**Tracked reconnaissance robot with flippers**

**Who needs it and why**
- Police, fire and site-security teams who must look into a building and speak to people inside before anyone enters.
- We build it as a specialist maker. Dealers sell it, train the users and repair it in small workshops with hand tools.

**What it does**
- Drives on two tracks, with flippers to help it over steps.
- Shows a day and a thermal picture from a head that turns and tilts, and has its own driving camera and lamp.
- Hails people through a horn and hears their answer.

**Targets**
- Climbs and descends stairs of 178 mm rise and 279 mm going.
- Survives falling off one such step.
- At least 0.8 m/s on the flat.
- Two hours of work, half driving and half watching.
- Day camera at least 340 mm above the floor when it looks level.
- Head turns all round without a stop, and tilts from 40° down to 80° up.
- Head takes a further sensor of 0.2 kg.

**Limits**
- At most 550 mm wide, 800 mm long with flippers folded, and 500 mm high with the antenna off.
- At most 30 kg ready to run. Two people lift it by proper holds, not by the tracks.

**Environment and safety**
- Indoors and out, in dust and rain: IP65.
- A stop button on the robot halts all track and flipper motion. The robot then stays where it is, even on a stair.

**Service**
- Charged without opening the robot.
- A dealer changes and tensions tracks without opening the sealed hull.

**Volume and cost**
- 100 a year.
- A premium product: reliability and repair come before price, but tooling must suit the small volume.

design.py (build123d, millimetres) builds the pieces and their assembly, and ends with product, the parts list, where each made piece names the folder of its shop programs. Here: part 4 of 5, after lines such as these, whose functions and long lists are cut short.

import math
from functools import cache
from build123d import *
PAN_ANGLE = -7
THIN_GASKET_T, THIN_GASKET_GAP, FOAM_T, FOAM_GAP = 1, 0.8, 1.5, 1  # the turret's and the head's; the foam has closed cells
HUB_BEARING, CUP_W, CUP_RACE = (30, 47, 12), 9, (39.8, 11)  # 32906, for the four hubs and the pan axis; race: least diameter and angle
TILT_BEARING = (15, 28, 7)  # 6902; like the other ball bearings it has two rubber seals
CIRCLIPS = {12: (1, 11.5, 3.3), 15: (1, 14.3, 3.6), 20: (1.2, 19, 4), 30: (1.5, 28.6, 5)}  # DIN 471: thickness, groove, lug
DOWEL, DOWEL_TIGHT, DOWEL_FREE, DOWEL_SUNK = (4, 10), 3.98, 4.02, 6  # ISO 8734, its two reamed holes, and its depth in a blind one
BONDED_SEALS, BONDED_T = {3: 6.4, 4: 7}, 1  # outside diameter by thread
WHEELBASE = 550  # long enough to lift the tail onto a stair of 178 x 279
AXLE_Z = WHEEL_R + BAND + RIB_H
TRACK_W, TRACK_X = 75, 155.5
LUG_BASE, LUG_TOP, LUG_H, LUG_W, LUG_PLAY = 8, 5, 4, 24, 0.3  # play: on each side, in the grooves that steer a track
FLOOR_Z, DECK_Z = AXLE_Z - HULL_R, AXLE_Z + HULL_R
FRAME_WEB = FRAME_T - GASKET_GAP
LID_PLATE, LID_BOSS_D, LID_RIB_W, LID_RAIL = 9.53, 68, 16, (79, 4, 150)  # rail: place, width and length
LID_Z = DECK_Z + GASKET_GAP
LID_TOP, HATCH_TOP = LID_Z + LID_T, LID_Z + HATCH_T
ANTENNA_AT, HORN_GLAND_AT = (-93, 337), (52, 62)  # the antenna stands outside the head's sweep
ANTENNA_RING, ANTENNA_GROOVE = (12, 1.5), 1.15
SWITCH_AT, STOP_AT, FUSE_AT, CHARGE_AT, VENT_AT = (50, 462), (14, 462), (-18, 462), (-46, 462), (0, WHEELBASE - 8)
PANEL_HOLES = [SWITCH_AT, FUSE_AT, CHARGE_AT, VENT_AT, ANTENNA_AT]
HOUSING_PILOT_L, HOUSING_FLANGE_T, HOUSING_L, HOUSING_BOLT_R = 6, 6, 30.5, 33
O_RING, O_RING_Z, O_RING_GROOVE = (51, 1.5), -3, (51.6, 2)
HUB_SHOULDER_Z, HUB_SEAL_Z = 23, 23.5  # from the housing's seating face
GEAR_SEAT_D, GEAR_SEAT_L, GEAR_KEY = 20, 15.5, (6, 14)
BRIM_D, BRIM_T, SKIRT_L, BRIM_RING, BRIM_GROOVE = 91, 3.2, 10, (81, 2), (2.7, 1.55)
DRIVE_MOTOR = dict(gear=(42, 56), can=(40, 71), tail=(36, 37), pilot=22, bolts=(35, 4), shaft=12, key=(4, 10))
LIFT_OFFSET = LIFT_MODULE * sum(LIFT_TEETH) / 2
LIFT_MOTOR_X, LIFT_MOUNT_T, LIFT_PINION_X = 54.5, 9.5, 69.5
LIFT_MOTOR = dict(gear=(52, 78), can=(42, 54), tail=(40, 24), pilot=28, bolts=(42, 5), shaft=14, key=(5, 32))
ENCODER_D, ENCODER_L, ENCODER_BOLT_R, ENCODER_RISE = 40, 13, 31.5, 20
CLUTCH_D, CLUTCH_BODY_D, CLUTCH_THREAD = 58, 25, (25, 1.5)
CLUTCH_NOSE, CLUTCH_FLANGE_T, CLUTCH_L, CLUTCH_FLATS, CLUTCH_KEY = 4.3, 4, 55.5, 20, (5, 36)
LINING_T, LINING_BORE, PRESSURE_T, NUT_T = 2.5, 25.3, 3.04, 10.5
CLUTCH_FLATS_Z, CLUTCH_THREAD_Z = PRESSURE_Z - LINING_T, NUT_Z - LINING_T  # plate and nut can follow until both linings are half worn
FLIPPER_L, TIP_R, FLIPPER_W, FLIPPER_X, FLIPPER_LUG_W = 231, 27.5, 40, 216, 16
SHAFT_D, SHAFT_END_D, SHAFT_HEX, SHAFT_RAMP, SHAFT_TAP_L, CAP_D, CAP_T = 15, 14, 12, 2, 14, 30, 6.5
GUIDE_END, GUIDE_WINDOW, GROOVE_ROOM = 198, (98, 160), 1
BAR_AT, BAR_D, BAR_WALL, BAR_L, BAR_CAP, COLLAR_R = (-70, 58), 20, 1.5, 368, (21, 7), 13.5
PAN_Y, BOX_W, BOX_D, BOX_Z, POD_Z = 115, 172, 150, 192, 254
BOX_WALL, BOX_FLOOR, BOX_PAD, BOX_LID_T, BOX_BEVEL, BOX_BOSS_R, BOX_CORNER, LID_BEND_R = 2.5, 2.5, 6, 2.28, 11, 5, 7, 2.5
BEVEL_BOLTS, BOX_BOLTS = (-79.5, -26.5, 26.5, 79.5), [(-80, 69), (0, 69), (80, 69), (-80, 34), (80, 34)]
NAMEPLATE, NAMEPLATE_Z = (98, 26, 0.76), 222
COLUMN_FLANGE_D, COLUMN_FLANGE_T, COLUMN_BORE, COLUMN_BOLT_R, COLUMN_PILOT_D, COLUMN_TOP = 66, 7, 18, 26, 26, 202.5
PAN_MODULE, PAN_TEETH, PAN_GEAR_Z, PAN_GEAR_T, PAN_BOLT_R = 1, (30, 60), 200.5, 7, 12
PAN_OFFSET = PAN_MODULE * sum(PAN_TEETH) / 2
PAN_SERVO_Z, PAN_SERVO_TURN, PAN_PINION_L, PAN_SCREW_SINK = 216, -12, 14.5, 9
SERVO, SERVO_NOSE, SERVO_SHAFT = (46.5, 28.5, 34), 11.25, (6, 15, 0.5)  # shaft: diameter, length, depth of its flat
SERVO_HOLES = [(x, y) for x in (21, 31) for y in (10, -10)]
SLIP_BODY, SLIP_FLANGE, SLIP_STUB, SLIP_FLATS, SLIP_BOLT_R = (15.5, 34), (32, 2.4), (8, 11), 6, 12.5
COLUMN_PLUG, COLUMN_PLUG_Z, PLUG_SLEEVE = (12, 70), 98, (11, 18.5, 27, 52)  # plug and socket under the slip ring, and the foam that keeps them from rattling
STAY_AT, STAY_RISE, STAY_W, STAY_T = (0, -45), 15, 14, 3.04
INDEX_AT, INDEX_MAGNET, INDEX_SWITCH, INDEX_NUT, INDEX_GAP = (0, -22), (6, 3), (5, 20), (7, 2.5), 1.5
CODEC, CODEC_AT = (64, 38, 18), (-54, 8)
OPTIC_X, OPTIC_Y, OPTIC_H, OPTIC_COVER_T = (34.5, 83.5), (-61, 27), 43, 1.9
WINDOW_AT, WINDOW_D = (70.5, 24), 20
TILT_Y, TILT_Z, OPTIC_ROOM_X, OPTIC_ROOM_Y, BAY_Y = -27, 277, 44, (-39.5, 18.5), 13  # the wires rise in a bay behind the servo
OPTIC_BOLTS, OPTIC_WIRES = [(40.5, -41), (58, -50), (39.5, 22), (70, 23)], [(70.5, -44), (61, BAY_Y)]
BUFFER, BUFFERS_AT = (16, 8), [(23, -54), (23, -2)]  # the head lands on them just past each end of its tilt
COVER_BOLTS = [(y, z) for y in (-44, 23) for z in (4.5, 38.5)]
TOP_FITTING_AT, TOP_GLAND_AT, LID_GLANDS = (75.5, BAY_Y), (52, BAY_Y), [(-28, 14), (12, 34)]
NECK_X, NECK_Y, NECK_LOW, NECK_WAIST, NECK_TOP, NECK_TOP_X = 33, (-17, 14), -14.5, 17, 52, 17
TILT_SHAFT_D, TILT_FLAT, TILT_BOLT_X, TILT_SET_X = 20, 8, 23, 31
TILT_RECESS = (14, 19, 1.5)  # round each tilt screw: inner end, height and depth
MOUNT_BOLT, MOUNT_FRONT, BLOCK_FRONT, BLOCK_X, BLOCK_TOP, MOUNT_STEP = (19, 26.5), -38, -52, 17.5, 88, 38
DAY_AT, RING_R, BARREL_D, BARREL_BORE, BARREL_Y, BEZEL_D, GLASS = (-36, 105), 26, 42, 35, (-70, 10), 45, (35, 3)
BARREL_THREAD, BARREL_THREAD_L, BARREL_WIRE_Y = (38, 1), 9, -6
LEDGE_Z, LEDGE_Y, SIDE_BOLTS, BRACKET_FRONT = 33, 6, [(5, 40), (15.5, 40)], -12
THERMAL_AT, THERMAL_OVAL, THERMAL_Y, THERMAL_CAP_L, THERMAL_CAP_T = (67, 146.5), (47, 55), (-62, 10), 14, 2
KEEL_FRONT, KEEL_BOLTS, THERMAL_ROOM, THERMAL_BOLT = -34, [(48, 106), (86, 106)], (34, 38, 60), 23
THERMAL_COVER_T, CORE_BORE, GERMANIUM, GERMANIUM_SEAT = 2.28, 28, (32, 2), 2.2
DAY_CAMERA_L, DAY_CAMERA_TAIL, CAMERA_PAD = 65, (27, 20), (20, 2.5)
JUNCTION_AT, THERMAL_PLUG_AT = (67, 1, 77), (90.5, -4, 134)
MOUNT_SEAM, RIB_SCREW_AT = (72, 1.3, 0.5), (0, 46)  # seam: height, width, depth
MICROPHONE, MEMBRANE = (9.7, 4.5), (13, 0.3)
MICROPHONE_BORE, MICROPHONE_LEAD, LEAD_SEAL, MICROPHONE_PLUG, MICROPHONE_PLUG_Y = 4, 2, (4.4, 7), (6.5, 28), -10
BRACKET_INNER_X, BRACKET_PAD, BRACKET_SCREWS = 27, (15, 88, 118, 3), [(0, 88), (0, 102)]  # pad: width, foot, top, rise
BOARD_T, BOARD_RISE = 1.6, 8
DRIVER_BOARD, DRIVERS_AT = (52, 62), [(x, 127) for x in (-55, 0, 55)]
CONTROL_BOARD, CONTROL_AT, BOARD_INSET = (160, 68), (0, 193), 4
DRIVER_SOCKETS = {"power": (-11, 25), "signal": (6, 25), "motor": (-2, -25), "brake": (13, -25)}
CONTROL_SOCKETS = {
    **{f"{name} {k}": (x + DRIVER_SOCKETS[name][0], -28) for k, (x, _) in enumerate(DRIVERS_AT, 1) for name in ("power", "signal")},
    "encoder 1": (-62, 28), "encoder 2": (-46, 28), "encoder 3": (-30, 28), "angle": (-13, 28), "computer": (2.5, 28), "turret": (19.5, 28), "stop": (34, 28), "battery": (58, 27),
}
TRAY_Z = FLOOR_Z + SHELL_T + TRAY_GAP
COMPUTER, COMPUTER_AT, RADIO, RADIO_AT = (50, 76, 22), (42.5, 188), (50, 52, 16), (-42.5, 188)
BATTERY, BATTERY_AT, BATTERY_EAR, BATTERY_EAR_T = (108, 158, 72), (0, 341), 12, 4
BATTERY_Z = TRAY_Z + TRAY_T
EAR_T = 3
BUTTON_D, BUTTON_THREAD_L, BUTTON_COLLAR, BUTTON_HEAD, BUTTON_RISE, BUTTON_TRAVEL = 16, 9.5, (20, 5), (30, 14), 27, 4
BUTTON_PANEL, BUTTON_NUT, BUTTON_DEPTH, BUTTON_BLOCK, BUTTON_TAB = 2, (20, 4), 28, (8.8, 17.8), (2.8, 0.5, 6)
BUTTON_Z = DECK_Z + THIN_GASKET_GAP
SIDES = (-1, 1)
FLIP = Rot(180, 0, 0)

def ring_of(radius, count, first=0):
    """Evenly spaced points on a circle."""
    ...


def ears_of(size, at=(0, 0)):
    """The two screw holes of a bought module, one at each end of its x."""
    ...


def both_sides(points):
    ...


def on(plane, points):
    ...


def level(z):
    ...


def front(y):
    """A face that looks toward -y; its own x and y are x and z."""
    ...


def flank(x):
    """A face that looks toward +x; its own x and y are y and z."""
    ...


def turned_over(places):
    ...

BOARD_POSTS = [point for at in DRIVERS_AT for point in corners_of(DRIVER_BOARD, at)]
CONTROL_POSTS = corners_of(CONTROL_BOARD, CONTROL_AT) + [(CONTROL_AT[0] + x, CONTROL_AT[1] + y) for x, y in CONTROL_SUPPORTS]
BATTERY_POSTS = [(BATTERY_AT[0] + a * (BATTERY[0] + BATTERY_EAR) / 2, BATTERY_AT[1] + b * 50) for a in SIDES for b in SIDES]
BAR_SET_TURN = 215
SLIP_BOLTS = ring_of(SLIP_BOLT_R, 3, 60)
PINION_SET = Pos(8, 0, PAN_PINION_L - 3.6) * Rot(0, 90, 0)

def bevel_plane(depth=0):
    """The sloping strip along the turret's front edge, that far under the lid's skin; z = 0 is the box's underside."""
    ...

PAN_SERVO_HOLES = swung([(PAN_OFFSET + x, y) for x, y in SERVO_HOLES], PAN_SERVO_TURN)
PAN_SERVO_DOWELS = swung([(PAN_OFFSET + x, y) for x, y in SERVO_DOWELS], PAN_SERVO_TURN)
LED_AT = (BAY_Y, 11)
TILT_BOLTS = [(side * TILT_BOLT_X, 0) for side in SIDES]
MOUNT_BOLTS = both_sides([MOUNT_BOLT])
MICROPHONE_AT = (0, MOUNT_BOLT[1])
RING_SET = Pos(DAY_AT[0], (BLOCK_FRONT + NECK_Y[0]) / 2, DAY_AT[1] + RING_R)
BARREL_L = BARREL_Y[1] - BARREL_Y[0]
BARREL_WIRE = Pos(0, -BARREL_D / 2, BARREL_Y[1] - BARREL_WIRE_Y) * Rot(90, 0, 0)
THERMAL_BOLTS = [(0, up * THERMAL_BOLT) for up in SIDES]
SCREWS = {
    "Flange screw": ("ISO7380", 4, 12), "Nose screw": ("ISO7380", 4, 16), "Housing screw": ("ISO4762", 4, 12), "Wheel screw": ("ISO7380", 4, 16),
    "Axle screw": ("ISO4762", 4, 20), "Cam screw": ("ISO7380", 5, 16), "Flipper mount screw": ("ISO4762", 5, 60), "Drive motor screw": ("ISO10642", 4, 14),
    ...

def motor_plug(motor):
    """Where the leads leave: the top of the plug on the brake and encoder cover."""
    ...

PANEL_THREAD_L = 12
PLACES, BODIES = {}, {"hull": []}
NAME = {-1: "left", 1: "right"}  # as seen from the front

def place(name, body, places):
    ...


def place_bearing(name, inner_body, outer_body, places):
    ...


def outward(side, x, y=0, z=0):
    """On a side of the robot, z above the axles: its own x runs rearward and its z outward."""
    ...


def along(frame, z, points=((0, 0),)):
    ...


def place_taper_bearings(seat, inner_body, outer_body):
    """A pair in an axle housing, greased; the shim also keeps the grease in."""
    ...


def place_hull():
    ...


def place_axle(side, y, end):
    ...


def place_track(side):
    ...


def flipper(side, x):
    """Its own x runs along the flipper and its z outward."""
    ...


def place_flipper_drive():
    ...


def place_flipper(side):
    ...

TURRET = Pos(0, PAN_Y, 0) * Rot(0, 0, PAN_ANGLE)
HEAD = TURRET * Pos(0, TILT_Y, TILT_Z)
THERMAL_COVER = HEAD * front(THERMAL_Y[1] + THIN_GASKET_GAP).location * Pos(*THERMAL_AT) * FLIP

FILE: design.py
def place_turret():
    box, pods = TURRET * Pos(0, 0, BOX_Z), TURRET * Pos(0, 0, POD_Z)
    seat, axis = box * FLIP, Pos(0, PAN_Y, 0)
    place("Pan column", "hull", along(axis, LID_TOP))
    place("Column screw", "hull", turned_over(along(axis, LID_TOP - LID_PLATE, ring_of(COLUMN_BOLT_R, 4, 45))))
    for name in ("Column plug", "Plug sleeve"):
        place(name, "hull", along(axis, COLUMN_PLUG_Z))
    place("Pan gear", "hull", along(axis, PAN_GEAR_Z))
    place("Pan gear screw", "hull", along(axis, PAN_GEAR_Z + PAN_GEAR_T, ring_of(PAN_BOLT_R, 3)))
    gear_top, stay = PAN_GEAR_Z + PAN_GEAR_T, box * Pos(0, 0, BOX_PAD + STAY_RISE)
    place("Index magnet", "hull", along(axis, gear_top - INDEX_MAGNET[1], [INDEX_AT]))
    place("Slip ring stator", "hull", along(axis, gear_top))
    place("Slip ring screw", "hull", along(axis, gear_top + SLIP_FLANGE[1], SLIP_BOLTS))
    place("Turret box", "turret", [box])
    place("Axle housing", "turret", [seat])
    place("Housing ring", "turret", along(seat, O_RING_Z))
    place("Housing screw", "turret", along(seat, HOUSING_FLANGE_T, ring_of(HOUSING_BOLT_R, 4, 45)))
    place_taper_bearings(seat, "hull", "turret")
    place("Hub seal", "turret", along(seat, HUB_SEAL_Z))
    place("Slip ring rotor", "turret", along(TURRET, gear_top))
    place("Stay post", "turret", along(box, BOX_PAD, [STAY_AT]))
    place("Rotor stay", "turret", [stay])
    place("Stay screw", "turret", along(stay, STAY_T, [STAY_AT]))
    place("Index switch", "turret", along(TURRET, gear_top + INDEX_GAP, [INDEX_AT]))
    place("Index nut", "turret", along(stay, STAY_T, [INDEX_AT]))
    place("Nameplate", "turret", [TURRET * at for at in on(front(-BOX_D / 2), [(0, NAMEPLATE_Z)])])
    spindle = TURRET * Rot(0, 0, PAN_SERVO_TURN) * Pos(PAN_OFFSET, 0, 0)
    mesh = Rot(0, 0, 90 + (PAN_ANGLE + PAN_SERVO_TURN) * PAN_TEETH[1] / PAN_TEETH[0])  # a gap faces the gear's tooth
    pinion = spindle * Pos(0, 0, PAN_GEAR_Z + 0.5) * mesh
    place("Servo case", "turret", turned_over(along(spindle, PAN_SERVO_Z)))
    place("Servo output", "pan pinion", [pinion * Pos(0, 0, PAN_SERVO_Z - PAN_GEAR_Z - 0.5) * FLIP])
    place("Pan pinion", "pan pinion", [pinion])
    place("Pinion set screw", "pan pinion", along(pinion * PINION_SET, -SERVO_SHAFT[2]))
    place("Servo dowel", "turret", along(TURRET, PAN_SERVO_Z - DOWEL_SUNK, PAN_SERVO_DOWELS))
    place("Servo screw seal", "turret", turned_over(along(box, PAN_SCREW_SINK, PAN_SERVO_HOLES)))
    place("Pan servo screw", "turret", turned_over(along(box, PAN_SCREW_SINK - BONDED_T, PAN_SERVO_HOLES)))
    codec = box * Pos(*CODEC_AT, BOX_PAD) * Rot(0, 0, 90)
    place("Video codec", "turret", [codec])
    place("Module screw", "turret", along(codec, EAR_T, ears_of(CODEC)))
    place("Turret gasket", "turret", [box])
    place("Turret lid", "turret", [box])
    place("Turret screw", "turret", along(pods, 0, BOX_BOLTS) + [box * at for at in on(bevel_plane(), [(x, 0) for x in BEVEL_BOLTS])])
    place("Panel gland", "turret", along(pods, 0, LID_GLANDS))
    place("Gland nut", "turret", turned_over(along(pods, -BOX_LID_T, LID_GLANDS)))
    place("Lid bush", "turret", along(pods, 0, both_sides(OPTIC_WIRES)))
    place("Tilt buffer", "turret", turned_over(along(pods, 0, both_sides(BUFFERS_AT))))
    place("Camera pod", "turret", [pods])
    place("Lamp pod", "turret", [pods])
    place("Optic screw", "turret", turned_over(along(pods, -BOX_LID_T, both_sides(OPTIC_BOLTS))))
    for side, pod, unit in ((-1, "Camera", "Driving camera"), (1, "Lamp", "Lamp")):
        cover = pods * flank(side * (OPTIC_X[1] + FOAM_GAP + OPTIC_COVER_T / 2) - OPTIC_COVER_T / 2).location
        servo = HEAD * Plane((side * OPTIC_ROOM_X, 0, 0), (0, 1, 0), (-side, 0, 0)).location
        place("Tilt servo case", "turret", [servo])
        place("Tilt servo output", "head", [servo])
        place("Pod gasket", "turret", [pods * flank(side * (OPTIC_X[1] + FOAM_GAP / 2) - FOAM_T / 2).location])
        place(f"{pod} pod cover", "turret", [cover])
        place("Cover screw", "turret", along(cover, OPTIC_COVER_T, COVER_BOLTS) if side > 0 else turned_over(along(cover, 0, COVER_BOLTS)))
        window = [pods * at for at in on(front(OPTIC_Y[0]), [(side * WINDOW_AT[0], WINDOW_AT[1])])]
        place(unit, "turret", window)
        place(f"{unit} lens", "turret", window)
        place_bearing("Tilt bearing", "head", "turret", [HEAD * Pos(side * (OPTIC_X[0] + TILT_BEARING[2]), 0, 0) * Rot(0, -side * 90, 0)])
    place("Status LED", "turret", [pods * flank(OPTIC_X[1] + FOAM_GAP - 1).location * Pos(*LED_AT)])
    place("Pod vent", "turret", along(pods, OPTIC_H, [(-TOP_FITTING_AT[0], TOP_FITTING_AT[1])]))
    place("Beacon", "turret", along(pods, OPTIC_H, [TOP_FITTING_AT]))
    place("Cable gland", "turret", along(pods, OPTIC_H, [TOP_GLAND_AT]))


def place_head():
    def on_head(plane, points):
        return [HEAD * at for at in on(plane, points)]

    place("Tilt shaft", "head", [HEAD * Rot(0, -90, 0)])
    place("Tilt set screw", "head", turned_over(on_head(front((SERVO_SHAFT[0] - 0.02) / 2 + SCREWS["Tilt set screw"][2]), both_sides([(TILT_SET_X, 0)]))))
    for name in ("Head bracket", "Camera mount", "Side bracket", "Thermal housing"):
        place(name, "head", [HEAD])
    place("Tilt screw", "head", on_head(front(NECK_Y[0] + TILT_RECESS[2]), TILT_BOLTS))
    place("Mount screw", "head", on_head(front(MOUNT_FRONT + 15), MOUNT_BOLTS))
    microphone = on_head(front(MOUNT_FRONT + MICROPHONE[1]), [MICROPHONE_AT])[0]
    place("Microphone", "head", [microphone])
    place("Microphone membrane", "head", along(microphone, MICROPHONE[1]))
    place("Lead seal", "head", along(microphone, -LEAD_SEAL[1] - 2))
    place("Microphone plug", "head", turned_over(on_head(front(MICROPHONE_PLUG_Y), [MICROPHONE_AT])))
    place("Bracket screw", "head", turned_over(on_head(front(NECK_Y[1]), SIDE_BOLTS)))
    place("Keel screw", "head", on_head(front(KEEL_FRONT), KEEL_BOLTS))
    place("Accessory screw", "head", on_head(front(MOUNT_FRONT), [RIB_SCREW_AT]) + turned_over(on_head(flank(BRACKET_INNER_X), BRACKET_SCREWS)))
    barrel = on_head(front(BARREL_Y[1]), [DAY_AT])[0]
    place("Camera barrel", "head", [barrel])
    place("Barrel cap", "head", [barrel])
    place("Camera pad", "head", turned_over(along(barrel, 6)))
    place("Day camera", "head", along(barrel, BARREL_L - 7 - DAY_CAMERA_L))
    place("Window glass", "head", along(barrel, BARREL_L - GLASS[1] - 1.5))
    place("Barrel plug", "head", [barrel * BARREL_WIRE])
    place("Thumb screw", "head", [HEAD * RING_SET])
    place("Thermal cover", "head", [THERMAL_COVER])
    place("Thermal gasket", "head", along(THERMAL_COVER, -(THIN_GASKET_GAP + THIN_GASKET_T) / 2))
    place("Cover screw", "head", along(THERMAL_COVER, THERMAL_COVER_T, THERMAL_BOLTS))
    place("Thermal window", "head", on_head(front(THERMAL_Y[0] + GERMANIUM_SEAT), [THERMAL_AT]))
    place("Thermal core", "head", [THERMAL_COVER * FLIP])
    place("Core screw seal", "head", along(THERMAL_COVER, THERMAL_COVER_T, ring_of(9, 2)))
    place("Core screw", "head", along(THERMAL_COVER, THERMAL_COVER_T + BONDED_T, ring_of(9, 2)))
    place("Lens cap", "lens cap", on_head(front(THERMAL_Y[0]), [THERMAL_AT]))
    place("Junction plug", "head", on_head(flank(JUNCTION_AT[0]), [JUNCTION_AT[1:]]))
    place("Camera plug", "head", on_head(flank(THERMAL_PLUG_AT[0]), [THERMAL_PLUG_AT[1:]]))


BOARD_Z = TRAY_Z + BOARD_RISE
BOARD_TOP = BOARD_Z + BOARD_T


def place_electrics():
    place("Driver board", "hull", on(level(BOARD_Z), DRIVERS_AT))
    place("Control board", "hull", on(level(BOARD_Z), [CONTROL_AT]))
    place("Board screw", "hull", on(level(BOARD_TOP), BOARD_POSTS + CONTROL_POSTS))
    for name, size, at in (("Computer", COMPUTER, COMPUTER_AT), ("Radio", RADIO, RADIO_AT)):
        frame = Pos(*at, LID_Z) * FLIP
        place(name, "hull", [frame])
        place("Module screw", "hull", along(frame, EAR_T, ears_of(size)))
    place("Battery", "hull", on(level(BATTERY_Z), [BATTERY_AT]))
    place("Battery screw", "hull", on(level(BATTERY_Z + BATTERY_EAR_T), BATTERY_POSTS))
    for name, at in (("Main switch", SWITCH_AT), ("Charge fuse", FUSE_AT), ("Charge socket", CHARGE_AT), ("Hull vent", VENT_AT)):
        place(name, "hull", on(level(DECK_Z), [at]))
    place("Panel gland", "hull", on(level(LID_TOP), [HORN_GLAND_AT]))
    place("Gland nut", "hull", turned_over(on(level(LID_Z), [HORN_GLAND_AT])))
    place("Panel nut", "hull", turned_over(on(level(DECK_Z - FRAME_WEB), PANEL_HOLES)))
    place("Stop button nut", "hull", on(level(DECK_Z - FRAME_WEB + BUTTON_PANEL), [STOP_AT]))
    place("Stop button gasket", "hull", on(level(DECK_Z + (THIN_GASKET_GAP - THIN_GASKET_T) / 2), [STOP_AT]))
    for part, body in (("body", "hull"), ("contacts", "hull"), ("head", "stop button")):
        place(f"Stop button {part}", body, on(level(BUTTON_Z), [STOP_AT]))


place_hull()
place_electrics()
for s in SIDES:
    place_axle(s, 0, "front")
    place_axle(s, WHEELBASE, "rear")
    place_track(s)
    place_flipper(s)
place("Crossbar", "hull", [outward(1, 0, *BAR_AT) * Rot(0, 0, BAR_SET_TURN)])
place_flipper_drive()
place_turret()
place_head()


# ================================================================ pieces
ALU, SHEET, HARD_ALU = "aluminium 6061-T6", "aluminium 5052-H32", "aluminium 7075-T6"
SHAFT_STEEL, GEAR_STEEL = "alloy steel 42CrMo4", "case-hardening steel 16MnCr5"
BLACK, GREY, GREEN, NYLON = "#17171a paint", "#3b3a38 paint", "#2c3330 paint", "#19191b plastic"
ANODISED = "black anodised aluminium"
MADE = {
    "Hull shell": (SHEET, BLACK), "Hull flange": (SHEET, BLACK), "Deck frame": (SHEET, BLACK), "Deck lid": (ALU, BLACK), "Battery hatch": (SHEET, BLACK),
    "Left side plate": (ALU, BLACK), "Right side plate": (ALU, BLACK), "Deck gasket": ("rubber EPDM", "black rubber"),
    "Axle housing": (ALU, BLACK), "Rear housing": (ALU, BLACK), "Tension cam": (SHEET, ANODISED),
    "Front hub": (HARD_ALU, ANODISED), "Rear hub": (HARD_ALU, ANODISED), "Wheel half": ("PA6-GF30", NYLON), "Wheel clamp": (SHEET, ANODISED),
    "Pod post": (ALU, ANODISED),
    "Main track": ("rubber NR", "black rubber"), "Flipper track": ("rubber NR", "black rubber"), "Track pod": (SHEET, BLACK), "Slide rail": ("HDPE", NYLON),
    "Drive mount": (ALU, "aluminium"), "Drive pinion": (GEAR_STEEL, "steel"), "Drive gear": (GEAR_STEEL, "steel"),
    "Flipper mount": (ALU, "aluminium"), "Pinion bridge": (ALU, "aluminium"), "Flipper pinion": (GEAR_STEEL, "blackened steel"), "Flipper gear": (GEAR_STEEL, "blackened steel"),
    "Clutch hub": (SHAFT_STEEL, "blackened steel"), "Pressure plate": ("wear steel 450 HB", "blackened steel"),
    "Flipper shaft": (SHAFT_STEEL, "nickel"), "Flipper pulley": (ALU, BLACK),
    "Flipper arm": (HARD_ALU, BLACK), "Flipper guide": ("HDPE", NYLON), "Flipper cheek": (SHEET, BLACK), "Tip roller": ("acetal (POM)", NYLON),
    "Guide post": (HARD_ALU, "aluminium"), "Tip axle": ("stainless steel 303", "stainless steel"), "Arm cap": (ALU, BLACK),
    "Left rail": (ALU, BLACK), "Right rail": (ALU, BLACK), "Crossbar": (ALU, BLACK), "Lifting handle": ("PA12", NYLON),
    "Horn frame": ("PA12", NYLON), "Deck cowl": ("PA12", NYLON), "Antenna mast": (ALU, BLACK),
    "Pan column": (ALU, "aluminium"), "Pan gear": (HARD_ALU, "aluminium"), "Pan pinion": ("brass C360", "brass"), "Rotor stay": (SHEET, "aluminium"),
    "Turret box": (ALU, GREY), "Turret lid": (SHEET, GREY), "Turret gasket": ("rubber EPDM", "black rubber"), "Nameplate": ("stainless steel 304", "stainless steel"),
    "Camera pod": (ALU, BLACK), "Lamp pod": (ALU, BLACK), "Camera pod cover": (SHEET, BLACK), "Lamp pod cover": (SHEET, BLACK), "Pod gasket": ("foam", "black rubber"),
    "Tilt shaft": ("stainless steel 303", "stainless steel"), "Head bracket": (ALU, BLACK), "Camera mount": (ALU, GREEN), "Camera barrel": (ALU, GREEN),
    "Barrel cap": (ALU, GREEN), "Side bracket": (ALU, GREEN), "Thermal housing": (ALU, GREEN), "Thermal cover": (SHEET, GREEN),
    "Thermal gasket": ("rubber EPDM", "black rubber"), "Lens cap": ("rubber EPDM", "#4b504c plastic"),
    "Driver board": ("FR4", "green"), "Control board": ("FR4", "green"), "Board tray": (SHEET, "aluminium"),
}
PITCHES = {3: 0.5, 4: 0.7, 5: 0.8, 6: 1, 8: 1.25}


def thread(d, z0, z1, points=((0, 0),), male=False, pitch=None):
    return [{"male": male, "d": d, "pitch": pitch or PITCHES[d], "from": [x, y, z0], "to": [x, y, z1]} for x, y in points]


def panel_thread(d):
    return thread(d, 0, -PANEL_THREAD_L, male=True, pitch=1)


def unit(name, grams, material="steel", finish="steel", **more):
    return {"bought": name, "grams": grams, "material": material, "finish": finish, **more}


def bearing_rings(name, sold_as, grams, inner=0.35):
    return {f"{name} inner ring": unit(sold_as, round(inner * grams)), f"{name} outer ring": unit(sold_as, round((1 - inner) * grams))}


def circlip(d):
    return unit(f"shaft circlip DIN 471 {d} x {CIRCLIPS[d][0]}", round(d * d / 280, 1), "spring steel", "blackened steel", flexible=True)


def key(size):
    return unit(f"parallel key DIN6885 A {size[0]} x {size[0]} x {size[1]}", round(0.0073 * size[0] ** 2 * size[1], 1), "steel C45")


DRIVE_UNIT = "planetary gear motor 42 mm, 24 V, 150 W, 26:1, 267 rpm, 3.7 N m, with encoder and 0.4 N m spring-applied brake"
LIFT_UNIT = "planetary gear motor 52 mm, 24 V, 70 W, 156:1, 19 rpm, 27 N m, with encoder and 0.4 N m spring-applied brake"
SERVO_UNIT = "bus servo 24 V (18 to 30 V), 270:1, 30 rpm, 1.4 N m rated, 4.1 N m stall, absolute encoder"
TILT_UNIT = f"{SERVO_UNIT}, hexagon shaft, spring-applied brake that holds 2 N m"
SLIP_UNIT = "capsule slip ring 15.5 mm, 100 Mbit Ethernet and 6 rings of 3 A"
ENCODER_UNIT = "hollow-shaft absolute magnetic encoder 5 V, bore 15, 14 bit, screws 63 apart"
CAMERA_UNIT, LAMP_UNIT = "wide-angle camera 12 V 1 W in an M20 barrel, IP67", "white LED floodlight 12 V 3 W in an M20 barrel, IP67"
STOP_UNIT = "sealed emergency stop button 16 mm, IP67, 30 mm head, twist release, 1 NC"
FACING = "endless woven polyamide belt facing, PTFE-impregnated, friction 0.15 to 0.25 dry on polyethylene"
# The screws are stainless, A4-80, most of them blackened. All that have no lock nut are set with a removable locking compound,
# which also seals each thread that leads into the hull, the turret or the head: screws, glands, plugs, lamps and the barrel's cap.
# Bonded seals lie under the screws that are undone in service, and under those that pass through a wall into a thread behind it.
BRIGHT = ("Tilt screw", "Keel screw", "Turret screw", "Rail screw", "Flange screw", "Nose screw")
BOUGHT = {
    **{name: {"bought": f"{standard} {'' if standard == 'TAPPING' else 'M'}{d}x{length}", "material": "stainless steel 316", "finish": "stainless steel" if name in BRIGHT else "blackened steel"}
       for name, (standard, d, length) in SCREWS.items()},
    **{name: {"bought": "ISO7040 M5", "material": "stainless steel 316"} for name in ("Slide nut", "Cam nut", "Knee nut")}, "Gland nut": {"bought": "ISO4035 M8x1"},
    "Tip washer": {"bought": "ISO7089 M5", "material": "stainless steel 316", "finish": "stainless steel"},
    "Nose nut": {"bought": "ISO4032 M4", "material": "stainless steel 316", "finish": "stainless steel"},
    "Bar set screw": unit("cone-point set screw ISO 4027 M3 x 5", 0.2, "stainless steel 316", "blackened steel", threads=thread(3, 4.3, 0.5, male=True)),
    **{name: unit(f"bonded seal M{d}, {d + 0.1} x {BONDED_SEALS[d]} x {BONDED_T}, stainless and nitrile", 0.1, "stainless steel", "stainless steel")
       for name, d in (("Bonded seal", 4), ("Hatch seal", 4), ("Servo screw seal", 3), ("Core screw seal", 3))},
    **{name: unit("hardened dowel pin 4 m6 x 10, steel, ISO 8734", 1) for name in ("Flange dowel", "Servo dowel")},
    "Cowl sleeve": unit("flanged compression limiter M4, 7 x 2.5, stainless", 0.9, "stainless steel", "blackened steel"),
    **bearing_rings("Taper bearing", "taper roller bearing 32906, 30 x 47 x 12, static rating 24 kN", 74, 0.62),
    "Bearing shim": unit("shim ring DIN 988 30 x 42 x 0.5", 2.7),
    **{f"{name} {ring} ring": {"bought": f"BEARING {size}"} for name, size in (("Shaft bearing", 6002), ("Tip bearing", 608), ("Tilt bearing", 6902), ("Pinion bearing", 6805))
       for ring in ("inner", "outer")},
    "Hub seal": unit("rotary shaft seal 35 x 47 x 7, type A, nbr", 11, "rubber", "black rubber"),
    "Shaft seal": unit("rotary shaft seal 15 x 32 x 7, type A, nbr", 8, "rubber", "black rubber"),
    **{f"{name} ring": {"bought": f"ORING {bore}x{cord}", "finish": "black rubber"}
       for name, (bore, cord) in (("Housing", O_RING), ("Brim", BRIM_RING), ("Antenna", ANTENNA_RING))},
    "Camera pad": {"bought": f"FOOT {CAMERA_PAD[0]}x{CAMERA_PAD[1]}", "finish": "black rubber"},
    "Side ring": unit("O-ring 445 x 2, nitrile", 5, "rubber", "black rubber"),
    "Tilt buffer": {"bought": f"FOOT {BUFFER[0]}x{BUFFER[1]}", "finish": "black rubber"}, "Index magnet": {"bought": f"MAGNET {INDEX_MAGNET[0]}x{INDEX_MAGNET[1]}"},
    "Main cord ply": unit("endless aramid cord sleeve, rubberised, 1540 x 73.5 x 0.8", 106, "fabric", "black rubber"),
    "Flipper cord ply": unit("endless aramid cord sleeve, rubberised, 780 x 38.5 x 0.8", 28, "fabric", "black rubber"),
    "Main facing": unit(f"{FACING}, 1530 x 24.5 x 0.5", 17, "fabric", "black rubber"), "Flipper facing": unit(f"{FACING}, 770 x 11 x 0.5", 4, "fabric", "black rubber"),
    "Slip ring stator": unit(SLIP_UNIT, 18, "PC", "black plastic"), "Slip ring rotor": unit(SLIP_UNIT, 2, "PC", "black plastic"),
    "Index switch": unit("Hall switch 5 to 24 V in an M5 x 0.5 barrel", 3, "brass", "nickel", threads=thread(INDEX_SWITCH[0], INDEX_SWITCH[1], 0, male=True, pitch=0.5)),
    "Index nut": unit("thin lock nut M5 x 0.5 for a sensor, brass", 0.5, "brass", "nickel", threads=thread(INDEX_SWITCH[0], 0, INDEX_NUT[1], pitch=0.5)),
    "Lid bush": unit("nylon flanged bush 8 x 6", 0.1, "PA6", "black plastic"),
    "Hub circlip": circlip(HUB_BEARING[0]), "Drive gear circlip": circlip(GEAR_SEAT_D), "Shaft circlip": circlip(SHAFT_D),
    "Drive pinion circlip": circlip(DRIVE_MOTOR["shaft"]), "Bore circlip": unit("bore circlip DIN 472 32 x 1.2, groove 33.7 x 1.3", 2.3, "spring steel", "blackened steel", flexible=True),
    "Handle sleeve": unit("flanged compression limiter M5, 8 x 7, stainless", 2, "stainless steel", "blackened steel"),
    "Drive gear key": key(GEAR_KEY), "Drive pinion key": key(DRIVE_MOTOR["key"]), "Flipper pinion key": key(LIFT_MOTOR["key"]), "Clutch key": key(CLUTCH_KEY),
    "Drive motor": unit(DRIVE_UNIT, 910, threads=thread(4, 0, -10, ring_of(DRIVE_MOTOR["bolts"][0] / 2, 4, 45))), "Drive motor shaft": unit(DRIVE_UNIT, 35),
    "Flipper motor": unit(LIFT_UNIT, 1300, threads=thread(5, 0, -11, ring_of(LIFT_MOTOR["bolts"][0] / 2, 4, 45))), "Flipper motor shaft": unit(LIFT_UNIT, 65),
    "Encoder case": unit(ENCODER_UNIT, 22, "PC", "black plastic"), "Encoder sleeve": unit(ENCODER_UNIT, 8),
    "Servo case": unit(SERVO_UNIT, 76, "aluminium", "black paint", threads=thread(3, 0, -6, SERVO_HOLES)), "Servo output": unit(SERVO_UNIT, 7),
    "Tilt servo case": unit(TILT_UNIT, 84, "aluminium", "black paint"), "Tilt servo output": unit(TILT_UNIT, 7),
    "Disc spring": unit("disc spring DIN 2093, 50 x 25.4 x 1.25, 2.85 high when free, set to 1.85 for 1460 N", 14, "spring steel", "blackened steel"),
    "Clutch lining": unit("torque limiter friction facing 58 x 25.3 x 2.5, moulded organic lining, friction 0.3 to 0.4 dry on steel", 10, "friction lining", "brown plastic"),
    "Clutch nut": unit("self-locking slotted round nut M25 x 1.5, 38 x 10.5", 40, threads=thread(CLUTCH_THREAD[0], 0, NUT_T, pitch=CLUTCH_THREAD[1])),
    "Board standoff": {"bought": f"STANDOFF M3x{BOARD_RISE}", "material": "stainless steel"}, "Battery nut": {"bought": "CLINCH M4", "material": "stainless steel"},  # unplated: they are set before the tray is welded in
    "Stay post": unit("hexagon standoff M3 x 15 + 5, male and female, brass", 3, "brass", "brass", threads=thread(3, 0, -5, male=True) + thread(3, STAY_RISE, STAY_RISE - 7)),
    "Encoder post": unit("hexagon standoff M3 x 20 + 5, male and female, brass", 4, "brass", "brass", threads=thread(3, 0, -5, male=True) + thread(3, ENCODER_RISE, ENCODER_RISE - 7)),
    "Bar plug": unit("ribbed end cap with a head of 21 x 7, for tube 20 x 1.5", 2.5, "LDPE", "black plastic"),
    "Thumb screw": unit("knurled thumb screw M5 x 10, stainless", 10, "stainless steel", "grey paint", threads=thread(5, 5, -5, male=True)),
    "Battery": unit("Li-ion battery pack 25.2 V 10 Ah, 7S3P, 30 A, with 40 A fuse, protection board, thermistor, and a charge port with a blocking diode", 1400, "ABS", "#23408e plastic"),
    "Computer": unit("embedded computer 12 V 6 W with inertial sensor, Ethernet switch and audio amplifier", 110, "aluminium", "aluminium"),
    "Radio": unit("2.4 GHz data and video radio 12 V 5 W", 60, "aluminium", "dark grey paint"),
    "Video codec": unit("video codec and bus hub 12 V 3 W", 55, "aluminium", "aluminium"),
    "Speaker": unit("weatherproof re-entrant horn speaker 8 ohm 15 W, 104 mm", 280, "ABS", "#101012 plastic"),
    "Antenna": unit("2.4 GHz whip antenna with spring base, M12 socket", 110, "rubber", "black rubber", threads=thread(12, 0, -9, male=True, pitch=1)),
    "Driving camera": unit(CAMERA_UNIT, 12, "aluminium", BLACK, threads=thread(WINDOW_D, 0, -12, male=True, pitch=1)),
    "Driving camera lens": unit(CAMERA_UNIT, 2, "glass", "#1c2150 plastic"),
    "Lamp": unit(LAMP_UNIT, 12, "aluminium", BLACK, threads=thread(WINDOW_D, 0, -12, male=True, pitch=1)), "Lamp lens": unit(LAMP_UNIT, 2, "glass", "chrome"),
    "Day camera": unit("zoom camera module 12 V 2 W, 34.8 x 67", 75, "aluminium", "#33414a paint"),
    "Window glass": unit("coated window glass 35 x 3", 7, "glass", "clear"),
    "Thermal window": unit("hard-coated germanium window 32 x 2", 8.6, "glass", "#2a2733 plastic"),
    "Thermal core": unit("thermal camera core 12 V 1.5 W with 19 mm lens", 60, "aluminium", "dark grey paint", threads=thread(3, 0, 6, ring_of(9, 2))),
    "Microphone": unit("sealed electret microphone 9.7 x 4.5, potted back, IP67", 1, "aluminium", "dark grey paint"),
    "Microphone membrane": unit("self-adhesive acoustic vent 13 x 0.3, waterproof membrane on a polyester carrier, IP67", 0.05, "fabric", "#343a38 plastic"),
    "Lead seal": unit("silicone single-wire seal for a 4 mm bore and a 2 mm lead", 0.1, "silicone", "black rubber"),
    "Microphone plug": unit("angled snap-in cable connector 6.5 mm, 2 poles, IP67, with its socket", 2, "PA6", "black plastic"),
    "Status LED": {"bought": "LED 5", "finish": "#3c8ce6 plastic"},
    "Beacon": unit("sealed infrared marker LED 12 V 20 mA, M5", 3, "aluminium", "dark grey paint", threads=thread(5, 0, -4, male=True)),
    "Pod vent": unit("membrane vent M8, stainless", 9, "stainless steel", "stainless steel", threads=thread(8, 0, -4, male=True, pitch=1)),
    "Cable gland": unit("miniature cable gland M8 x 1, cable 2 to 4 mm, IP68", 4, "brass", "black paint", threads=thread(8, 0, -3.4, male=True, pitch=1)),
    "Junction plug": unit("circular T connector M8, 8 poles, with its socket", 14, "brass", "nickel", threads=thread(8, 0, -6, male=True, pitch=1)),
    "Camera plug": unit("circular connector M8, 6 poles, with its socket", 18, "brass", "nickel", threads=thread(8, 0, -6, male=True, pitch=1)),
    "Barrel plug": unit("angled circular connector M8, 5 poles, IP67, with its socket", 12, "brass", "grey paint", threads=thread(8, 0, -3.4, male=True, pitch=1)),
    "Column plug": unit("push-pull cable plug 12 mm, 10 poles of 4.5 A, with its cable socket", 30, "brass", "nickel"),
    "Plug sleeve": unit("closed-cell foam tube 11 x 18.5, 25 long", 0.5, "foam", "black rubber"),
    "Panel gland": unit("miniature cable gland M8 x 1, long thread, cable 2 to 4 mm, IP68", 6, "brass", "black paint", threads=thread(8, 0, -8, male=True, pitch=1)),
    "Main switch": unit("sealed rotary main switch 32 V 30 A, M12", 25, "PA6", "black plastic", threads=panel_thread(12)),
    "Stop button body": unit(STOP_UNIT, 5, "PA6", "black plastic", threads=thread(BUTTON_D, -BUTTON_THREAD_L, -0.5, male=True, pitch=1)),
    "Stop button head": unit(STOP_UNIT, 6, "PA6", "#c0281e plastic"), "Stop button contacts": unit(STOP_UNIT, 5, "PA6", "grey plastic"),
    "Stop button gasket": unit("flat panel gasket 16 x 20 x 1, EPDM", 0.15, "rubber EPDM", "black rubber"),
    "Charge socket": unit("sealed charge socket M12, 2 poles, 5 A, with its cap", 12, "zinc", "nickel", threads=panel_thread(12)),
    "Charge fuse": unit("sealed panel fuse holder M12 with a 5 A fuse, 5 x 20", 7, "PA6", "black plastic", threads=panel_thread(12)),
    "Hull vent": unit("membrane vent M12", 4, "PA6", "black plastic", threads=panel_thread(12)),
    "Panel nut": {"bought": "ISO4035 M12x1"}, "Stop button nut": unit(STOP_UNIT, 1.5, "PA6", "grey plastic", threads=thread(BUTTON_D, -5.9, -BUTTON_PANEL, pitch=1)),
}
THREADS = {  # those that are cut on the lathe
    "Clutch hub": thread(CLUTCH_THREAD[0], CLUTCH_L, CLUTCH_THREAD_Z, male=True, pitch=CLUTCH_THREAD[1]),
    "Antenna mast": thread(12, -2.2, -10, male=True, pitch=1),
    "Camera barrel": thread(BARREL_THREAD[0], 0, 7, pitch=BARREL_THREAD[1]), "Barrel cap": thread(BARREL_THREAD[0], 1.6, 6, male=True, pitch=BARREL_THREAD[1]),
}


def copies(name, side=0, where=None):
    """The copies of a piece: all, or those on one side, or those whose position passes a test."""
    return [f"{name}-{k}" for k, at in enumerate(PLACES[name], 1)
            if side * at.position.X >= 0 and (where is None or where(at.position))]


def spot_of(copy):
    name, _, number = copy.rpartition("-")
    return PLACES[name][int(number) - 1]


def nearest(name, copy):
    return min(copies(name), key=lambda other: (spot_of(other).position - spot_of(copy).position).length)


def joined(name, to, how):
    """Each copy of a piece, joined to the nearest copy of another."""
    return [[copy, nearest(to, copy), how] for copy in copies(name)]


def at_front(point):
    return point.Y < WHEELBASE / 2 and point.Z < BOX_Z - HOUSING_L - 20


def at_rear(point):
    return point.Y > WHEELBASE / 2


def on_top(point):
    return point.Z > BOX_Z - HOUSING_L - 20


def way(frame, x=0, y=0, z=0):
    return [round(v, 6) for v in (frame * Pos(x, y, z)).position - frame.position]


HOUSINGS = ["Axle housing-1", "Rear housing-1", "Axle housing-2", "Rear housing-2", "Axle housing-3"]

JOINS = [
    *[[copy, other, "weld"] for copy in copies("Hull flange") for other in ("Hull shell-1", "Deck frame-1")], ["Deck frame-1", "Hull shell-1", "weld"],
    ["Board tray-1", "Hull shell-1", "weld"],
    *joined("Board standoff", "Board tray", "press"), *joined("Battery nut", "Board tray", "press"),  # they are clinched
    *[[copy, HOUSINGS[k // 2], "press"] for k, copy in enumerate(copies("Taper bearing outer ring"))],
    *[[copy, nearest(hub, copy), "press"] for hub, end in (("Front hub", at_front), ("Rear hub", at_rear)) for copy in copies("Taper bearing inner ring", where=end)],
    *[[copy, housing, "press"] for copy, housing in zip(copies("Hub seal"), HOUSINGS)], *joined("Shaft seal", "Front hub", "press"),
    *[[f"Shaft bearing outer ring-{k}", seat, "press"] for k, seat in enumerate(("Front hub-1", "Front hub-2", "Pinion bridge-1"), 1)],
    *joined("Tip bearing outer ring", "Tip roller", "press"),
    ["Pinion bearing outer ring-1", "Pinion bridge-1", "press"], ["Pinion bearing inner ring-1", "Flipper pinion-1", "press"],
    *joined("Flange dowel", "Hull flange", "press"), *joined("Servo dowel", "Turret box", "press"),
    *joined("Main track", "Main cord ply", "overmould"), *joined("Flipper track", "Flipper cord ply", "overmould"),
    *[[nearest(f"{name} track", copy), copy, "overmould"] for name in ("Main", "Flipper") for copy in copies(f"{name} facing")],
    ["Tilt bearing outer ring-1", "Camera pod-1", "press"], ["Tilt bearing outer ring-2", "Lamp pod-1", "press"],
    ["Encoder sleeve-1", "Flipper shaft-1", "glue"], *joined("Clutch lining", "Flipper gear", "glue"), *joined("Bar plug", "Crossbar", "press"),
    ["Nameplate-1", "Turret box-1", "glue"], ["Window glass-1", "Camera barrel-1", "glue"], ["Thermal window-1", "Thermal housing-1", "glue"],
    ["Microphone-1", "Camera mount-1", "glue"], ["Status LED-1", "Lamp pod cover-1", "glue"], ["Camera pad-1", "Barrel cap-1", "glue"],
    ["Microphone membrane-1", "Camera mount-1", "glue"], ["Lead seal-1", "Camera mount-1", "press"], ["Microphone plug-1", "Head bracket-1", "glue"],  # by its socket
    ["Column plug-1", "Plug sleeve-1", "press"], ["Plug sleeve-1", "Pan column-1", "press"],
    ["Index magnet-1", "Pan gear-1", "glue"], *joined("Tilt buffer", "Turret lid", "glue"),
    ["Camera pod-1", "Turret lid-1", "glue"], ["Lamp pod-1", "Turret lid-1", "glue"], ["Pan column-1", "Deck lid-1", "glue"], ["Antenna mast-1", "Deck frame-1", "glue"],
]


# ================================================================ order of assembly
def put(names, sign=1, travel=40, axis=(0, 0, 1)):
    """Steps that bring these copies in along one of their own axes; copies that come the same way share a step."""
    steps = {}
    for copy in names:
        steps.setdefault(tuple(way(spot_of(copy), *(sign * v for v in axis))), []).append(copy)
    return [{"put": group, "from": list(direction), "travel": travel} for direction, group in steps.items()]


def put_bearing(name, number, travel=40):
    return put([f"{name} {ring} ring-{number}" for ring in ("outer", "inner")], 1, travel)


def group(name, first, steps, direction, travel):
    """Built aside on its first copies, then brought in."""
    return [{"group": name, "steps": [{"put": first}, *steps]}, {"put": [f"@{name}"], "from": list(direction), "travel": travel}]


def housing_steps(number, direction):
    name, _, k = HOUSINGS[number - 1].rpartition("-")
    rear, k = name == "Rear housing", int(k)
    ring = put([f"Brim ring-{k}"], -1) if rear else [{"put": [f"Housing ring-{k}"], "in_place": "opened"}]  # it is stretched into its groove
    inside = [*put([f"Taper bearing outer ring-{2 * number - 1}"]), *put_bearing("Taper bearing", 2 * number), *put([f"Hub seal-{number}"]), *ring]
    screws = [] if rear else put(copies("Housing screw")[4 * k - 4:4 * k], travel=50)
    return [*group(f"housing {number}", [f"{name}-{k}"], inside, direction, 20), *screws]


def cone_steps(number):
    """The inner cone goes on last, so a sleeve can back the outer one while a hub is pressed through it."""
    return [step for copy in (f"Taper bearing inner ring-{2 * number - 1}", f"Bearing shim-{number}", f"Hub circlip-{number}") for step in put([copy], travel=60)]


def axle_steps(side, end):
    k = (side + 3) // 2
    number = 2 * k - (end == "front")
    if end == "front":
        hub = group(f"{NAME[side]} front hub", [f"Front hub-{k}"], [*put_bearing("Shaft bearing", k), *put([f"Shaft seal-{k}"])], (side, 0, 0), 80)
    else:
        hub = put([f"Rear hub-{k}"], travel=80)
    return [*housing_steps(number, (side, 0, 0)), *hub, *cone_steps(number)]


def motor_steps(name, k):
    motor, key_step = f"{name} motor-{k}", put([f"{name} pinion key-{k}"], travel=6, axis=(1, 0, 0))
    return [*group(f"keyed {motor.lower()}", [motor, f"{name} motor shaft-{k}"], key_step, way(spot_of(motor), z=-1), 45),
            *put(copies(f"{name} motor screw")[4 * k - 4:4 * k], travel=45), *put([f"{name} pinion-{k}"], travel=60)]


def moulded_track(name, k):
    """A track comes out of its mould with ply and facing in it."""
    inserts = [f"{name} cord ply-{k}", *copies(f"{name} facing")[2 * k - 2:2 * k]]
    return {"group": f"{name.lower()} track {k}", "steps": [{"put": inserts}, *put([f"{name} track-{k}"], travel=TRACK_W)]}


def flipper_drive_steps():
    lined = group("lined gear", ["Flipper gear-1"], [*put(["Clutch lining-1"], -1), *put(["Clutch lining-2"])], (1, 0, 0), 60)
    springs = [{"put": [copy], "from": [1, 0, 0], "travel": 40} for copy in copies("Disc spring")]
    clutch = [*lined, *put(["Pressure plate-1"]), *springs, *put(["Clutch nut-1"])]
    bridge = [*put_bearing("Pinion bearing", 1), *put_bearing("Shaft bearing", 3), *put(["Bore circlip-1"])]
    shaft = [
        *put(copies("Clutch key"), travel=8, axis=(1, 0, 0)), *group("clutch", ["Clutch hub-1"], clutch, (-1, 0, 0), 210), *put(["Shaft circlip-2"], travel=300),
        *group("bridge", ["Pinion bridge-1"], bridge, (-1, 0, 0), 150), *put(["Shaft circlip-1"], travel=140),
        *group("flipper motor", ["Flipper mount-1"], [*put(copies("Encoder post"), travel=10), *motor_steps("Flipper", 1)], (1, 0, 0), 360),
        *put(["Encoder case-1", "Encoder sleeve-1"], travel=300), *put(copies("Encoder screw"), travel=20)]
    return [*group("flipper drive", ["Flipper shaft-1"], shaft, (1, 0, 0), 160), *put(copies("Flipper mount screw"), travel=65)]


def side_steps(side):
    k = (side + 3) // 2
    steps = [
        *put([f"Cam screw-{k}"]), *put([f"Tension cam-{k}"]), *put([f"Cam nut-{k}"]), *put(copies("Pod stud", side)), *axle_steps(side, "front"), *axle_steps(side, "rear"),
        *put([f"Drive gear key-{k}"], travel=8, axis=(1, 0, 0)), *put([f"Drive gear-{k}"], -1), *put([f"Drive gear circlip-{k}"]),
        *group(f"{NAME[side]} drive", [f"Drive mount-{k}"], [*motor_steps("Drive", k), *put([f"Drive pinion circlip-{k}"])], (-side, 0, 0), 40),
        *put(copies("Bonded seal", side), travel=60), *put(copies("Axle screw", side), travel=60),
        *(flipper_drive_steps() if side < 0 else []), *put([f"Side ring-{k}"], -1, 360)]
    return [*put(copies("Flange dowel", side), travel=15), *group(f"{NAME[side]} side", [f"{NAME[side].title()} side plate-1"], steps, (side, 0, 0), 360),
            *put(copies("Flange screw", side) + copies("Nose screw", side), travel=20), *put(copies("Nose nut", side), travel=10)]


def track_steps(side):
    """The track slides onto the inner wheel halves' teeth and the outer halves close over its lugs, so no lug crosses a rim."""
    k = (side + 3) // 2
    halves = copies("Wheel half", side)
    pod = [{"put": [f"Track pod-{k}"]}, *put([f"Slide rail-{k}"], travel=15), *put(copies("Slide screw", side), travel=25), *put(copies("Slide nut", side), travel=10)]
    return [
        *put(copies("Pod post", side), travel=15), *put(halves[::2], -1, 130),
        moulded_track("Main", k), {"put": [f"@main track {k}"], "from": [side, 0, 0], "travel": 130},
        {"group": f"{NAME[side]} pod", "steps": pod}, {"put": [f"@{NAME[side]} pod"], "path": [[0, 0, LUG_H + GROOVE_ROOM], [side * 80, 0, 0]]},
        *put(copies("Pod screw", side), travel=15), *put(halves[1::2], travel=90), *put(copies("Wheel clamp", side), travel=90), *put(copies("Wheel screw", side), travel=90)]


def flipper_steps(side):
    """Roller and guide are laid in the wide end of the track's loop and pushed to its tip; the pulley's pockets then slide over the lugs."""
    k, frame = (side + 3) // 2, flipper(side, FLIPPER_X)
    (outer_tip, inner_tip), (outer_washer, inner_washer) = copies("Tip screw", side), copies("Tip washer", side)
    roller = [{"put": [f"Tip roller-{k}"]}, *put_bearing("Tip bearing", 2 * k - 1), *put([f"Tip axle-{k}"]), *put_bearing("Tip bearing", 2 * k)]
    loop = [
        {"group": f"{NAME[side]} roller", "steps": roller},
        *[{"put": [name], "path": [way(frame, x=-35), way(frame, z=40)]} for name in (f"@{NAME[side]} roller", f"Flipper guide-{k}")],
        *put(copies("Guide post", side)), *put([inner_washer]), *put([f"Flipper cheek-{k}"], -1), *put([*copies("Cheek screw", side), inner_tip]), *put([f"Flipper pulley-{k}"], travel=45)]
    return [
        moulded_track("Flipper", k), *group(f"{NAME[side]} flipper", [f"@flipper track {k}"], loop, (side, 0, 0), 45), *put(copies("Pulley screw", side), travel=20),
        *put([outer_washer]), *group(f"{NAME[side]} arm", [f"Flipper arm-{k}"], put([f"Jack screw-{k}"], travel=25), (side, 0, 0), 45),
        *put([*copies("Guide screw", side), outer_tip]), *put([f"Arm cap-{k}"]), *put([f"Arm screw-{k}"])]


def head_steps():
    back = way(HEAD, y=1)
    day = [*group("barrel", ["Camera barrel-1"], put(["Window glass-1"]), way(HEAD, y=-1), 90), *put(["Thumb screw-1"]), *put(["Day camera-1"], -1, 80),
           *put(["Barrel plug-1"], travel=8), *group("barrel cap", ["Barrel cap-1"], put(["Camera pad-1"], -1), back, 40)]
    microphone = [*put(["Lead seal-1"]), *put(["Microphone-1"]), *put(["Microphone membrane-1"]), *put(["Microphone plug-1"])]
    core = [*put(["Thermal core-1"], travel=20), *put(copies("Core screw seal"), travel=15), *put(copies("Core screw"), travel=15), *put(["Thermal gasket-1"], -1, 80)]
    return [
        *put(["Camera mount-1"], -1, axis=(0, 1, 0)), *put(copies("Mount screw")), *microphone, *day,
        *group("side bracket", ["Side bracket-1"], put(copies("Accessory screw")[1:], travel=10), back, 40),
        *put(copies("Bracket screw")), *put(["Junction plug-1"]), *put(copies("Accessory screw")[:1], travel=10),
        *group("thermal camera", ["Thermal housing-1"], [
            *group("thermal core", ["Thermal cover-1"], core, back, 80), *put(copies("Cover screw")[8:]), *put(["Camera plug-1"]),
            *put(["Thermal window-1"]), *put(["Lens cap-1"])], way(HEAD, y=-1), 80),
        *put(copies("Keel screw"))]


def pod_steps(side, name, unit_name):
    k = (side + 3) // 2
    four = slice(4 * k - 4, 4 * k)
    fittings = put(["Pod vent-1"]) if side < 0 else put(["Beacon-1", "Cable gland-1"])
    cover = put(["Camera pod cover-1"], -1, 15) if side < 0 else group("lamp pod cover", ["Lamp pod cover-1"], put(["Status LED-1"], -1, 15), way(HEAD, x=1), 15)
    steps = [*put_bearing("Tilt bearing", k), *put([f"{unit_name}-1", f"{unit_name} lens-1"]), *fittings,
             *put([f"Tilt servo case-{k}", f"Tilt servo output-{k}"], -1, 60),
             *put([f"Pod gasket-{k}"], side, 15), *cover, *put(copies("Cover screw")[four], travel=12)]
    return group(f"{name.lower()} pod", [f"{name} pod-1"], steps, way(HEAD, x=side), 30)


def turret_steps():
    servo = [*put(["Pan pinion-1"], -1, 20), *put(["Pinion set screw-1"], travel=10)]
    box = [*housing_steps(5, (0, 0, -1)), *put([*copies("Servo dowel"), "Stay post-1"], travel=60), *put(["Nameplate-1"]),
           *put(["Video codec-1"], travel=60), *put(copies("Module screw", where=on_top), travel=60),
           *group("pan servo", ["Servo case-1", "Servo output-1"], servo, (0, 0, 1), 60), *put(copies("Servo screw seal"), travel=25), *put(copies("Pan servo screw"), travel=35)]
    lid = [*put(copies("Panel gland", where=on_top) + copies("Lid bush"), travel=10), *put(copies("Gland nut", where=on_top), travel=10), *put(copies("Tilt buffer"), -1, 10)]
    yoke = [*pod_steps(-1, "Camera", "Driving camera"), *pod_steps(1, "Lamp", "Lamp"), *put(copies("Tilt set screw"), travel=12),
            *group("turret lid", ["Turret lid-1"], lid, (0, 0, -1), 20), *put(copies("Optic screw"), travel=15)]
    return [
        *group("turret box", ["Turret box-1"], box, (0, 0, 1), 60), *cone_steps(5),
        *put(["Pan gear-1"], travel=60), *put(copies("Pan gear screw"), travel=60), *put(["Index magnet-1"], travel=60), *put(["Column plug-1"], travel=160),
        *put(["Slip ring stator-1", "Slip ring rotor-1"], travel=90), *put(copies("Slip ring screw"), travel=60),
        *group("stay", ["Rotor stay-1"], [*put(["Index switch-1"], travel=15), *put(["Index nut-1"], travel=20)], (0, 0, 1), 60), *put(["Stay screw-1"], travel=60),
        *put(["Turret gasket-1"]), *group("yoke", ["Tilt shaft-1"], yoke, (0, 0, 1), 30), *put(copies("Turret screw"), travel=15),
        *group("head", ["Head bracket-1"], head_steps(), way(HEAD, y=-1), 120), *put(copies("Tilt screw"))]


def assembly_steps():
    tray = [*put(copies("Board standoff"), -1, 20), *put(copies("Battery nut"), travel=20)]
    panel = [*put(["Stop button gasket-1"]), *put(["Main switch-1", "Stop button body-1", "Stop button head-1", "Charge fuse-1", "Charge socket-1", "Hull vent-1", "Antenna mast-1"]),
             *put(copies("Panel nut")), *put(["Stop button nut-1"], -1), *put(["Stop button contacts-1"], -1)]
    horn = [*put(["Horn frame-1"], -1, axis=(0, 1, 0)), *put(copies("Horn screw"), travel=25), *put(["Speaker-1"], travel=50), *put(copies("Speaker screw"))]
    lid = [*put(["Pan column-1"]), *put(copies("Column screw")), *put(["Plug sleeve-1"], -1), *put(["Computer-1", "Radio-1"]), *put(copies("Module screw", where=at_front)),
           *put(["Panel gland-1"]), *put(["Gland nut-1"]), *group("cowl", ["Deck cowl-1"], horn, (0, 0, 1), 110)]
    frame = [step for side in SIDES for step in (
        *put([f"{NAME[side].title()} rail-1"], travel=100), *put(copies("Rail screw", side) + copies("Knee screw", side), travel=22), *put(copies("Knee nut", side), travel=10),
        *put(copies("Lifting handle", side)), *put(copies("Handle sleeve", side), travel=60), *put(copies("Handle screw", side), travel=60))]
    return [
        {"put": ["Hull shell-1"]}, *group("tray", ["Board tray-1"], tray, (0, 0, 1), 100), *put(["Deck frame-1"]), *put(copies("Hull flange")),
        *panel, *side_steps(-1), *side_steps(1),
        *frame, *put(["Crossbar-1"], travel=400), *put(copies("Bar set screw"), travel=10), *put(copies("Bar plug")),
        *track_steps(-1), *track_steps(1), *flipper_steps(-1), *flipper_steps(1),
        *put(copies("Driver board") + ["Control board-1"], travel=100), *put(copies("Board screw"), travel=100),
        *put(["Battery-1"], travel=100), *put(copies("Battery screw"), travel=100), *put(["Deck gasket-1"]),
        *group("deck lid", ["Deck lid-1"], lid, (0, 0, 1), 120), *put(["Battery hatch-1"]), *put(copies("Hatch seal")), *put(copies("Lid screw")),
        *put(copies("Cowl sleeve"), travel=70), *put(copies("Cowl screw"), travel=70),
        *turret_steps(), *put(["Antenna ring-1"]), *put(["Antenna-1"])]


# Rails
#   25.2 V, 30 A   battery with its own 40 A fuse, its plug, main switch, control board J1
#   29.4 V, 4 A    charge socket, 5 A fuse, blocking diode in the pack: the socket's pins are dead without a charger
#   25.2 V, 28 A   drive rail: 30 A fuse and the relay; one pair of wires to each driver board. A transistor charges the rail through a PTC
#                  for 0.15 s and opens again; the relay closes only if the rail has then reached 80% of the battery's voltage.
#                  A diode across the relay returns the motors' energy to the battery, and a suppressor clamps the rail
#   25.2 V, 4 A    servo rail: fused off the drive rail, on two contacts and two slip rings a pole, to the turret's bus hub
#   25.2 V, 1 A    run rail: a 4 A fuse ahead of the 30 A fuse, then the stop button. It alone feeds the relay's coil, the gate drivers and
#                  the track and flipper brakes, and no motor can feed it
#   12 V, 3 A      step-down converter on the control board, behind that 4 A fuse: computer, radio, and through the slip ring to the turret
#   5 V, 0.2 A     regulator on the control board: its microcontroller and the four encoders
# Loads
#   track motors, 6 A, 10 A peak   driver boards 1 and 3, a four-quadrant bridge each that limits at 10 A both ways; motor cable 2 x 1.5 mm2
#   flipper motor, 3 A, 5 A peak   driver board 2, its jumper set for 5 A; motor cable 2 x 1.5 mm2
#   three brakes, 24 V 0.25 A      1 A fuse and low-side switch on each driver board, on the run rail, so they close when the stop button is struck
#   three motor encoders           control board, encoder 1 to 3
#   flipper shaft encoder          control board, angle
#   stop button                    control board, stop: it opens the run rail, which the microcontroller also reads
#   pan servo and two tilt servos, 0.4 A, 1.2 A peak each   bus hub in the turret, a lead each. One tilt servo holds the position and the other
#                                  follows its torque; their brakes close when the servo rail drops
#   pan index switch               bus hub: it tells which of the servo's two turns is straight ahead
#   three cameras, microphone, lamp, marker lamp, status LED   video codec in the turret; Ethernet through the slip ring to the computer
#   speaker                        the computer's amplifier;  antenna: the radio, by a coaxial lead up the mast
# No fan: a bridge loses under 1 W at 6 A. Each lead ends in a keyed plug, whose crimped contacts are pushed into their housing after
# the lead has passed its gland or bush; plugs and the spare length for lifting a lid aren't drawn
# No housing is opened twice:
#   deck lid     computer, radio and speaker are wired to each other on the bench, and the turret's lead is left standing out of the column.
#                Two plugs on the control board and the antenna's lead are joined as the lid is lowered
#   slip ring    it is plugged to that lead above the column, and plug and socket go down the bore ahead of it
#   turret lid   the pods' leads and the head's three loops are plugged to the codec as the lid is lowered
#   head         the loops are plugged to it last: at the day camera's barrel, the side bracket and the back of the head bracket.
#                The barrel's socket is screwed in behind the ring, and its lead joined to the camera before the cap goes on
def stop_on(body, frame):
    """Points of a cable on this body, in this frame; to: its heading there."""
    return lambda *point, to=None: (body, (frame * Pos(*point)).position, to and Vector(way(frame, *to)))


hull, turret, head = stop_on("hull", Pos()), stop_on("turret", TURRET), stop_on("head", HEAD)
RISE, FALL, AHEAD, ASTERN = (0, 0, 1), (0, 0, -1), (0, -1, 0), (0, 1, 0)
PLUG_Z, PORT_Z, PIN_PITCH = BOARD_TOP + 9, LID_Z - 13, 5
RED_WIRE, GREY_WIRE = "#a01818 plastic", "grey plastic"


def cable(d, *stops, finish="black rubber"):
    """Where no heading is given, it halves the angle between the neighbouring points."""
    through = []
    for k, (body, point, heading) in enumerate(stops):
        heading = heading or (point - stops[k - 1][1]).normalized() + (stops[k + 1][1] - point).normalized()
        through.append([body, [round(v, 2) for v in point], [round(v, 3) for v in heading.normalized()]])
    return {"d": d, "finish": finish, "through": through}


def socket(board_at, at, to=FALL, pin=0):
    return hull(board_at[0] + at[0] + pin * PIN_PITCH / 2, board_at[1] + at[1], PLUG_Z, to=to)


def control(name, to=FALL, pin=0):
    return socket(CONTROL_AT, CONTROL_SOCKETS[name], to, pin)


def driver(k, name, pin=0):
    return socket(DRIVERS_AT[k - 1], DRIVER_SOCKETS[name], FALL, pin)


def computer_port(x, to):
    return hull(COMPUTER_AT[0] + x, COMPUTER_AT[1] - COMPUTER[1] / 2, PORT_Z, to=to)


def above(stop, height, x=0, y=0, to=None):
    return stop[0], stop[1] + Vector(x, y, height), to and Vector(to)


def jumper(d, a, b, finish):
    """An arch from one socket to the next."""
    half = (b[1] - a[1]) / 2
    return cable(d, a, above(a, half.length * a[2].Z, half.X, half.Y, half), b, finish=finish)


def motor_lead(copy, motor, way_out, offset):
    """Where a lead leaves the plug on a motor's tail."""
    x, y, z = (spot_of(copy) * Pos(motor_plug(motor))).position
    return hull(x + offset, y + 8 * way_out[1], z - 4, to=way_out)


def drive_cables():
    cables = []
    for k in (1, 2, 3):
        cables += [jumper(2.4, control(f"power {k}", RISE, pin), driver(k, "power", pin), finish) for pin, finish in ((1, RED_WIRE), (-1, "black plastic"))]
        cables.append(jumper(1.2, control(f"signal {k}", RISE), driver(k, "signal"), GREY_WIRE))
    for k, copy, side, start in ((3, "Drive motor-1", 1, [(70, 476)]), (1, "Drive motor-2", -1, [(-61, 540), (-70, 476)])):
        for d, offset, z, name in ((5, 4, 103, "motor"), (2.5, 0, 109, "brake"), (3, -4, 108, None)):
            run = [motor_lead(copy, DRIVE_MOTOR, AHEAD, side * offset), *[hull(x + side * offset, y, 101) for x, y in start], hull(side * (76 + offset), 420, z - 4), hull(side * (76 + offset), 300, z - 8, to=AHEAD)]
            if name:
                end = driver(k, name)
                run += [hull(side * (88 + offset), 170, z - 8), above(end, 38, side * 12, 16), end]
            else:
                end = control(f"encoder {k}")
                run += [hull(side * 70, 258, 84), above(end, 16, side * 4, 12), end]
            cables.append(cable(d, *run))
    for d, offset, end in ((5, -4, driver(2, "motor")), (2.5, 0, driver(2, "brake"))):
        cables.append(cable(d, motor_lead("Flipper motor-1", LIFT_MOTOR, ASTERN, offset), hull(68 + offset, 91 + 2 * offset, 100), above(end, 38, 14, -2), end))
    end = control("encoder 2")
    cables.append(cable(3, motor_lead("Flipper motor-1", LIFT_MOTOR, ASTERN, 4), hull(86, 130, 107), hull(80, 215, 90), hull(52, 248, 88), above(end, 24, 16, 18), end))
    end = control("angle")
    cables.append(cable(3, hull(6 + ENCODER_RISE - LIFT_MOTOR_X, 14, AXLE_Z + 14, to=(0, 1, 1.4)), hull(-28, LIFT_OFFSET, 107, to=ASTERN), hull(-24, 150, 94), above(end, 26, -3, -20), end))
    return cables
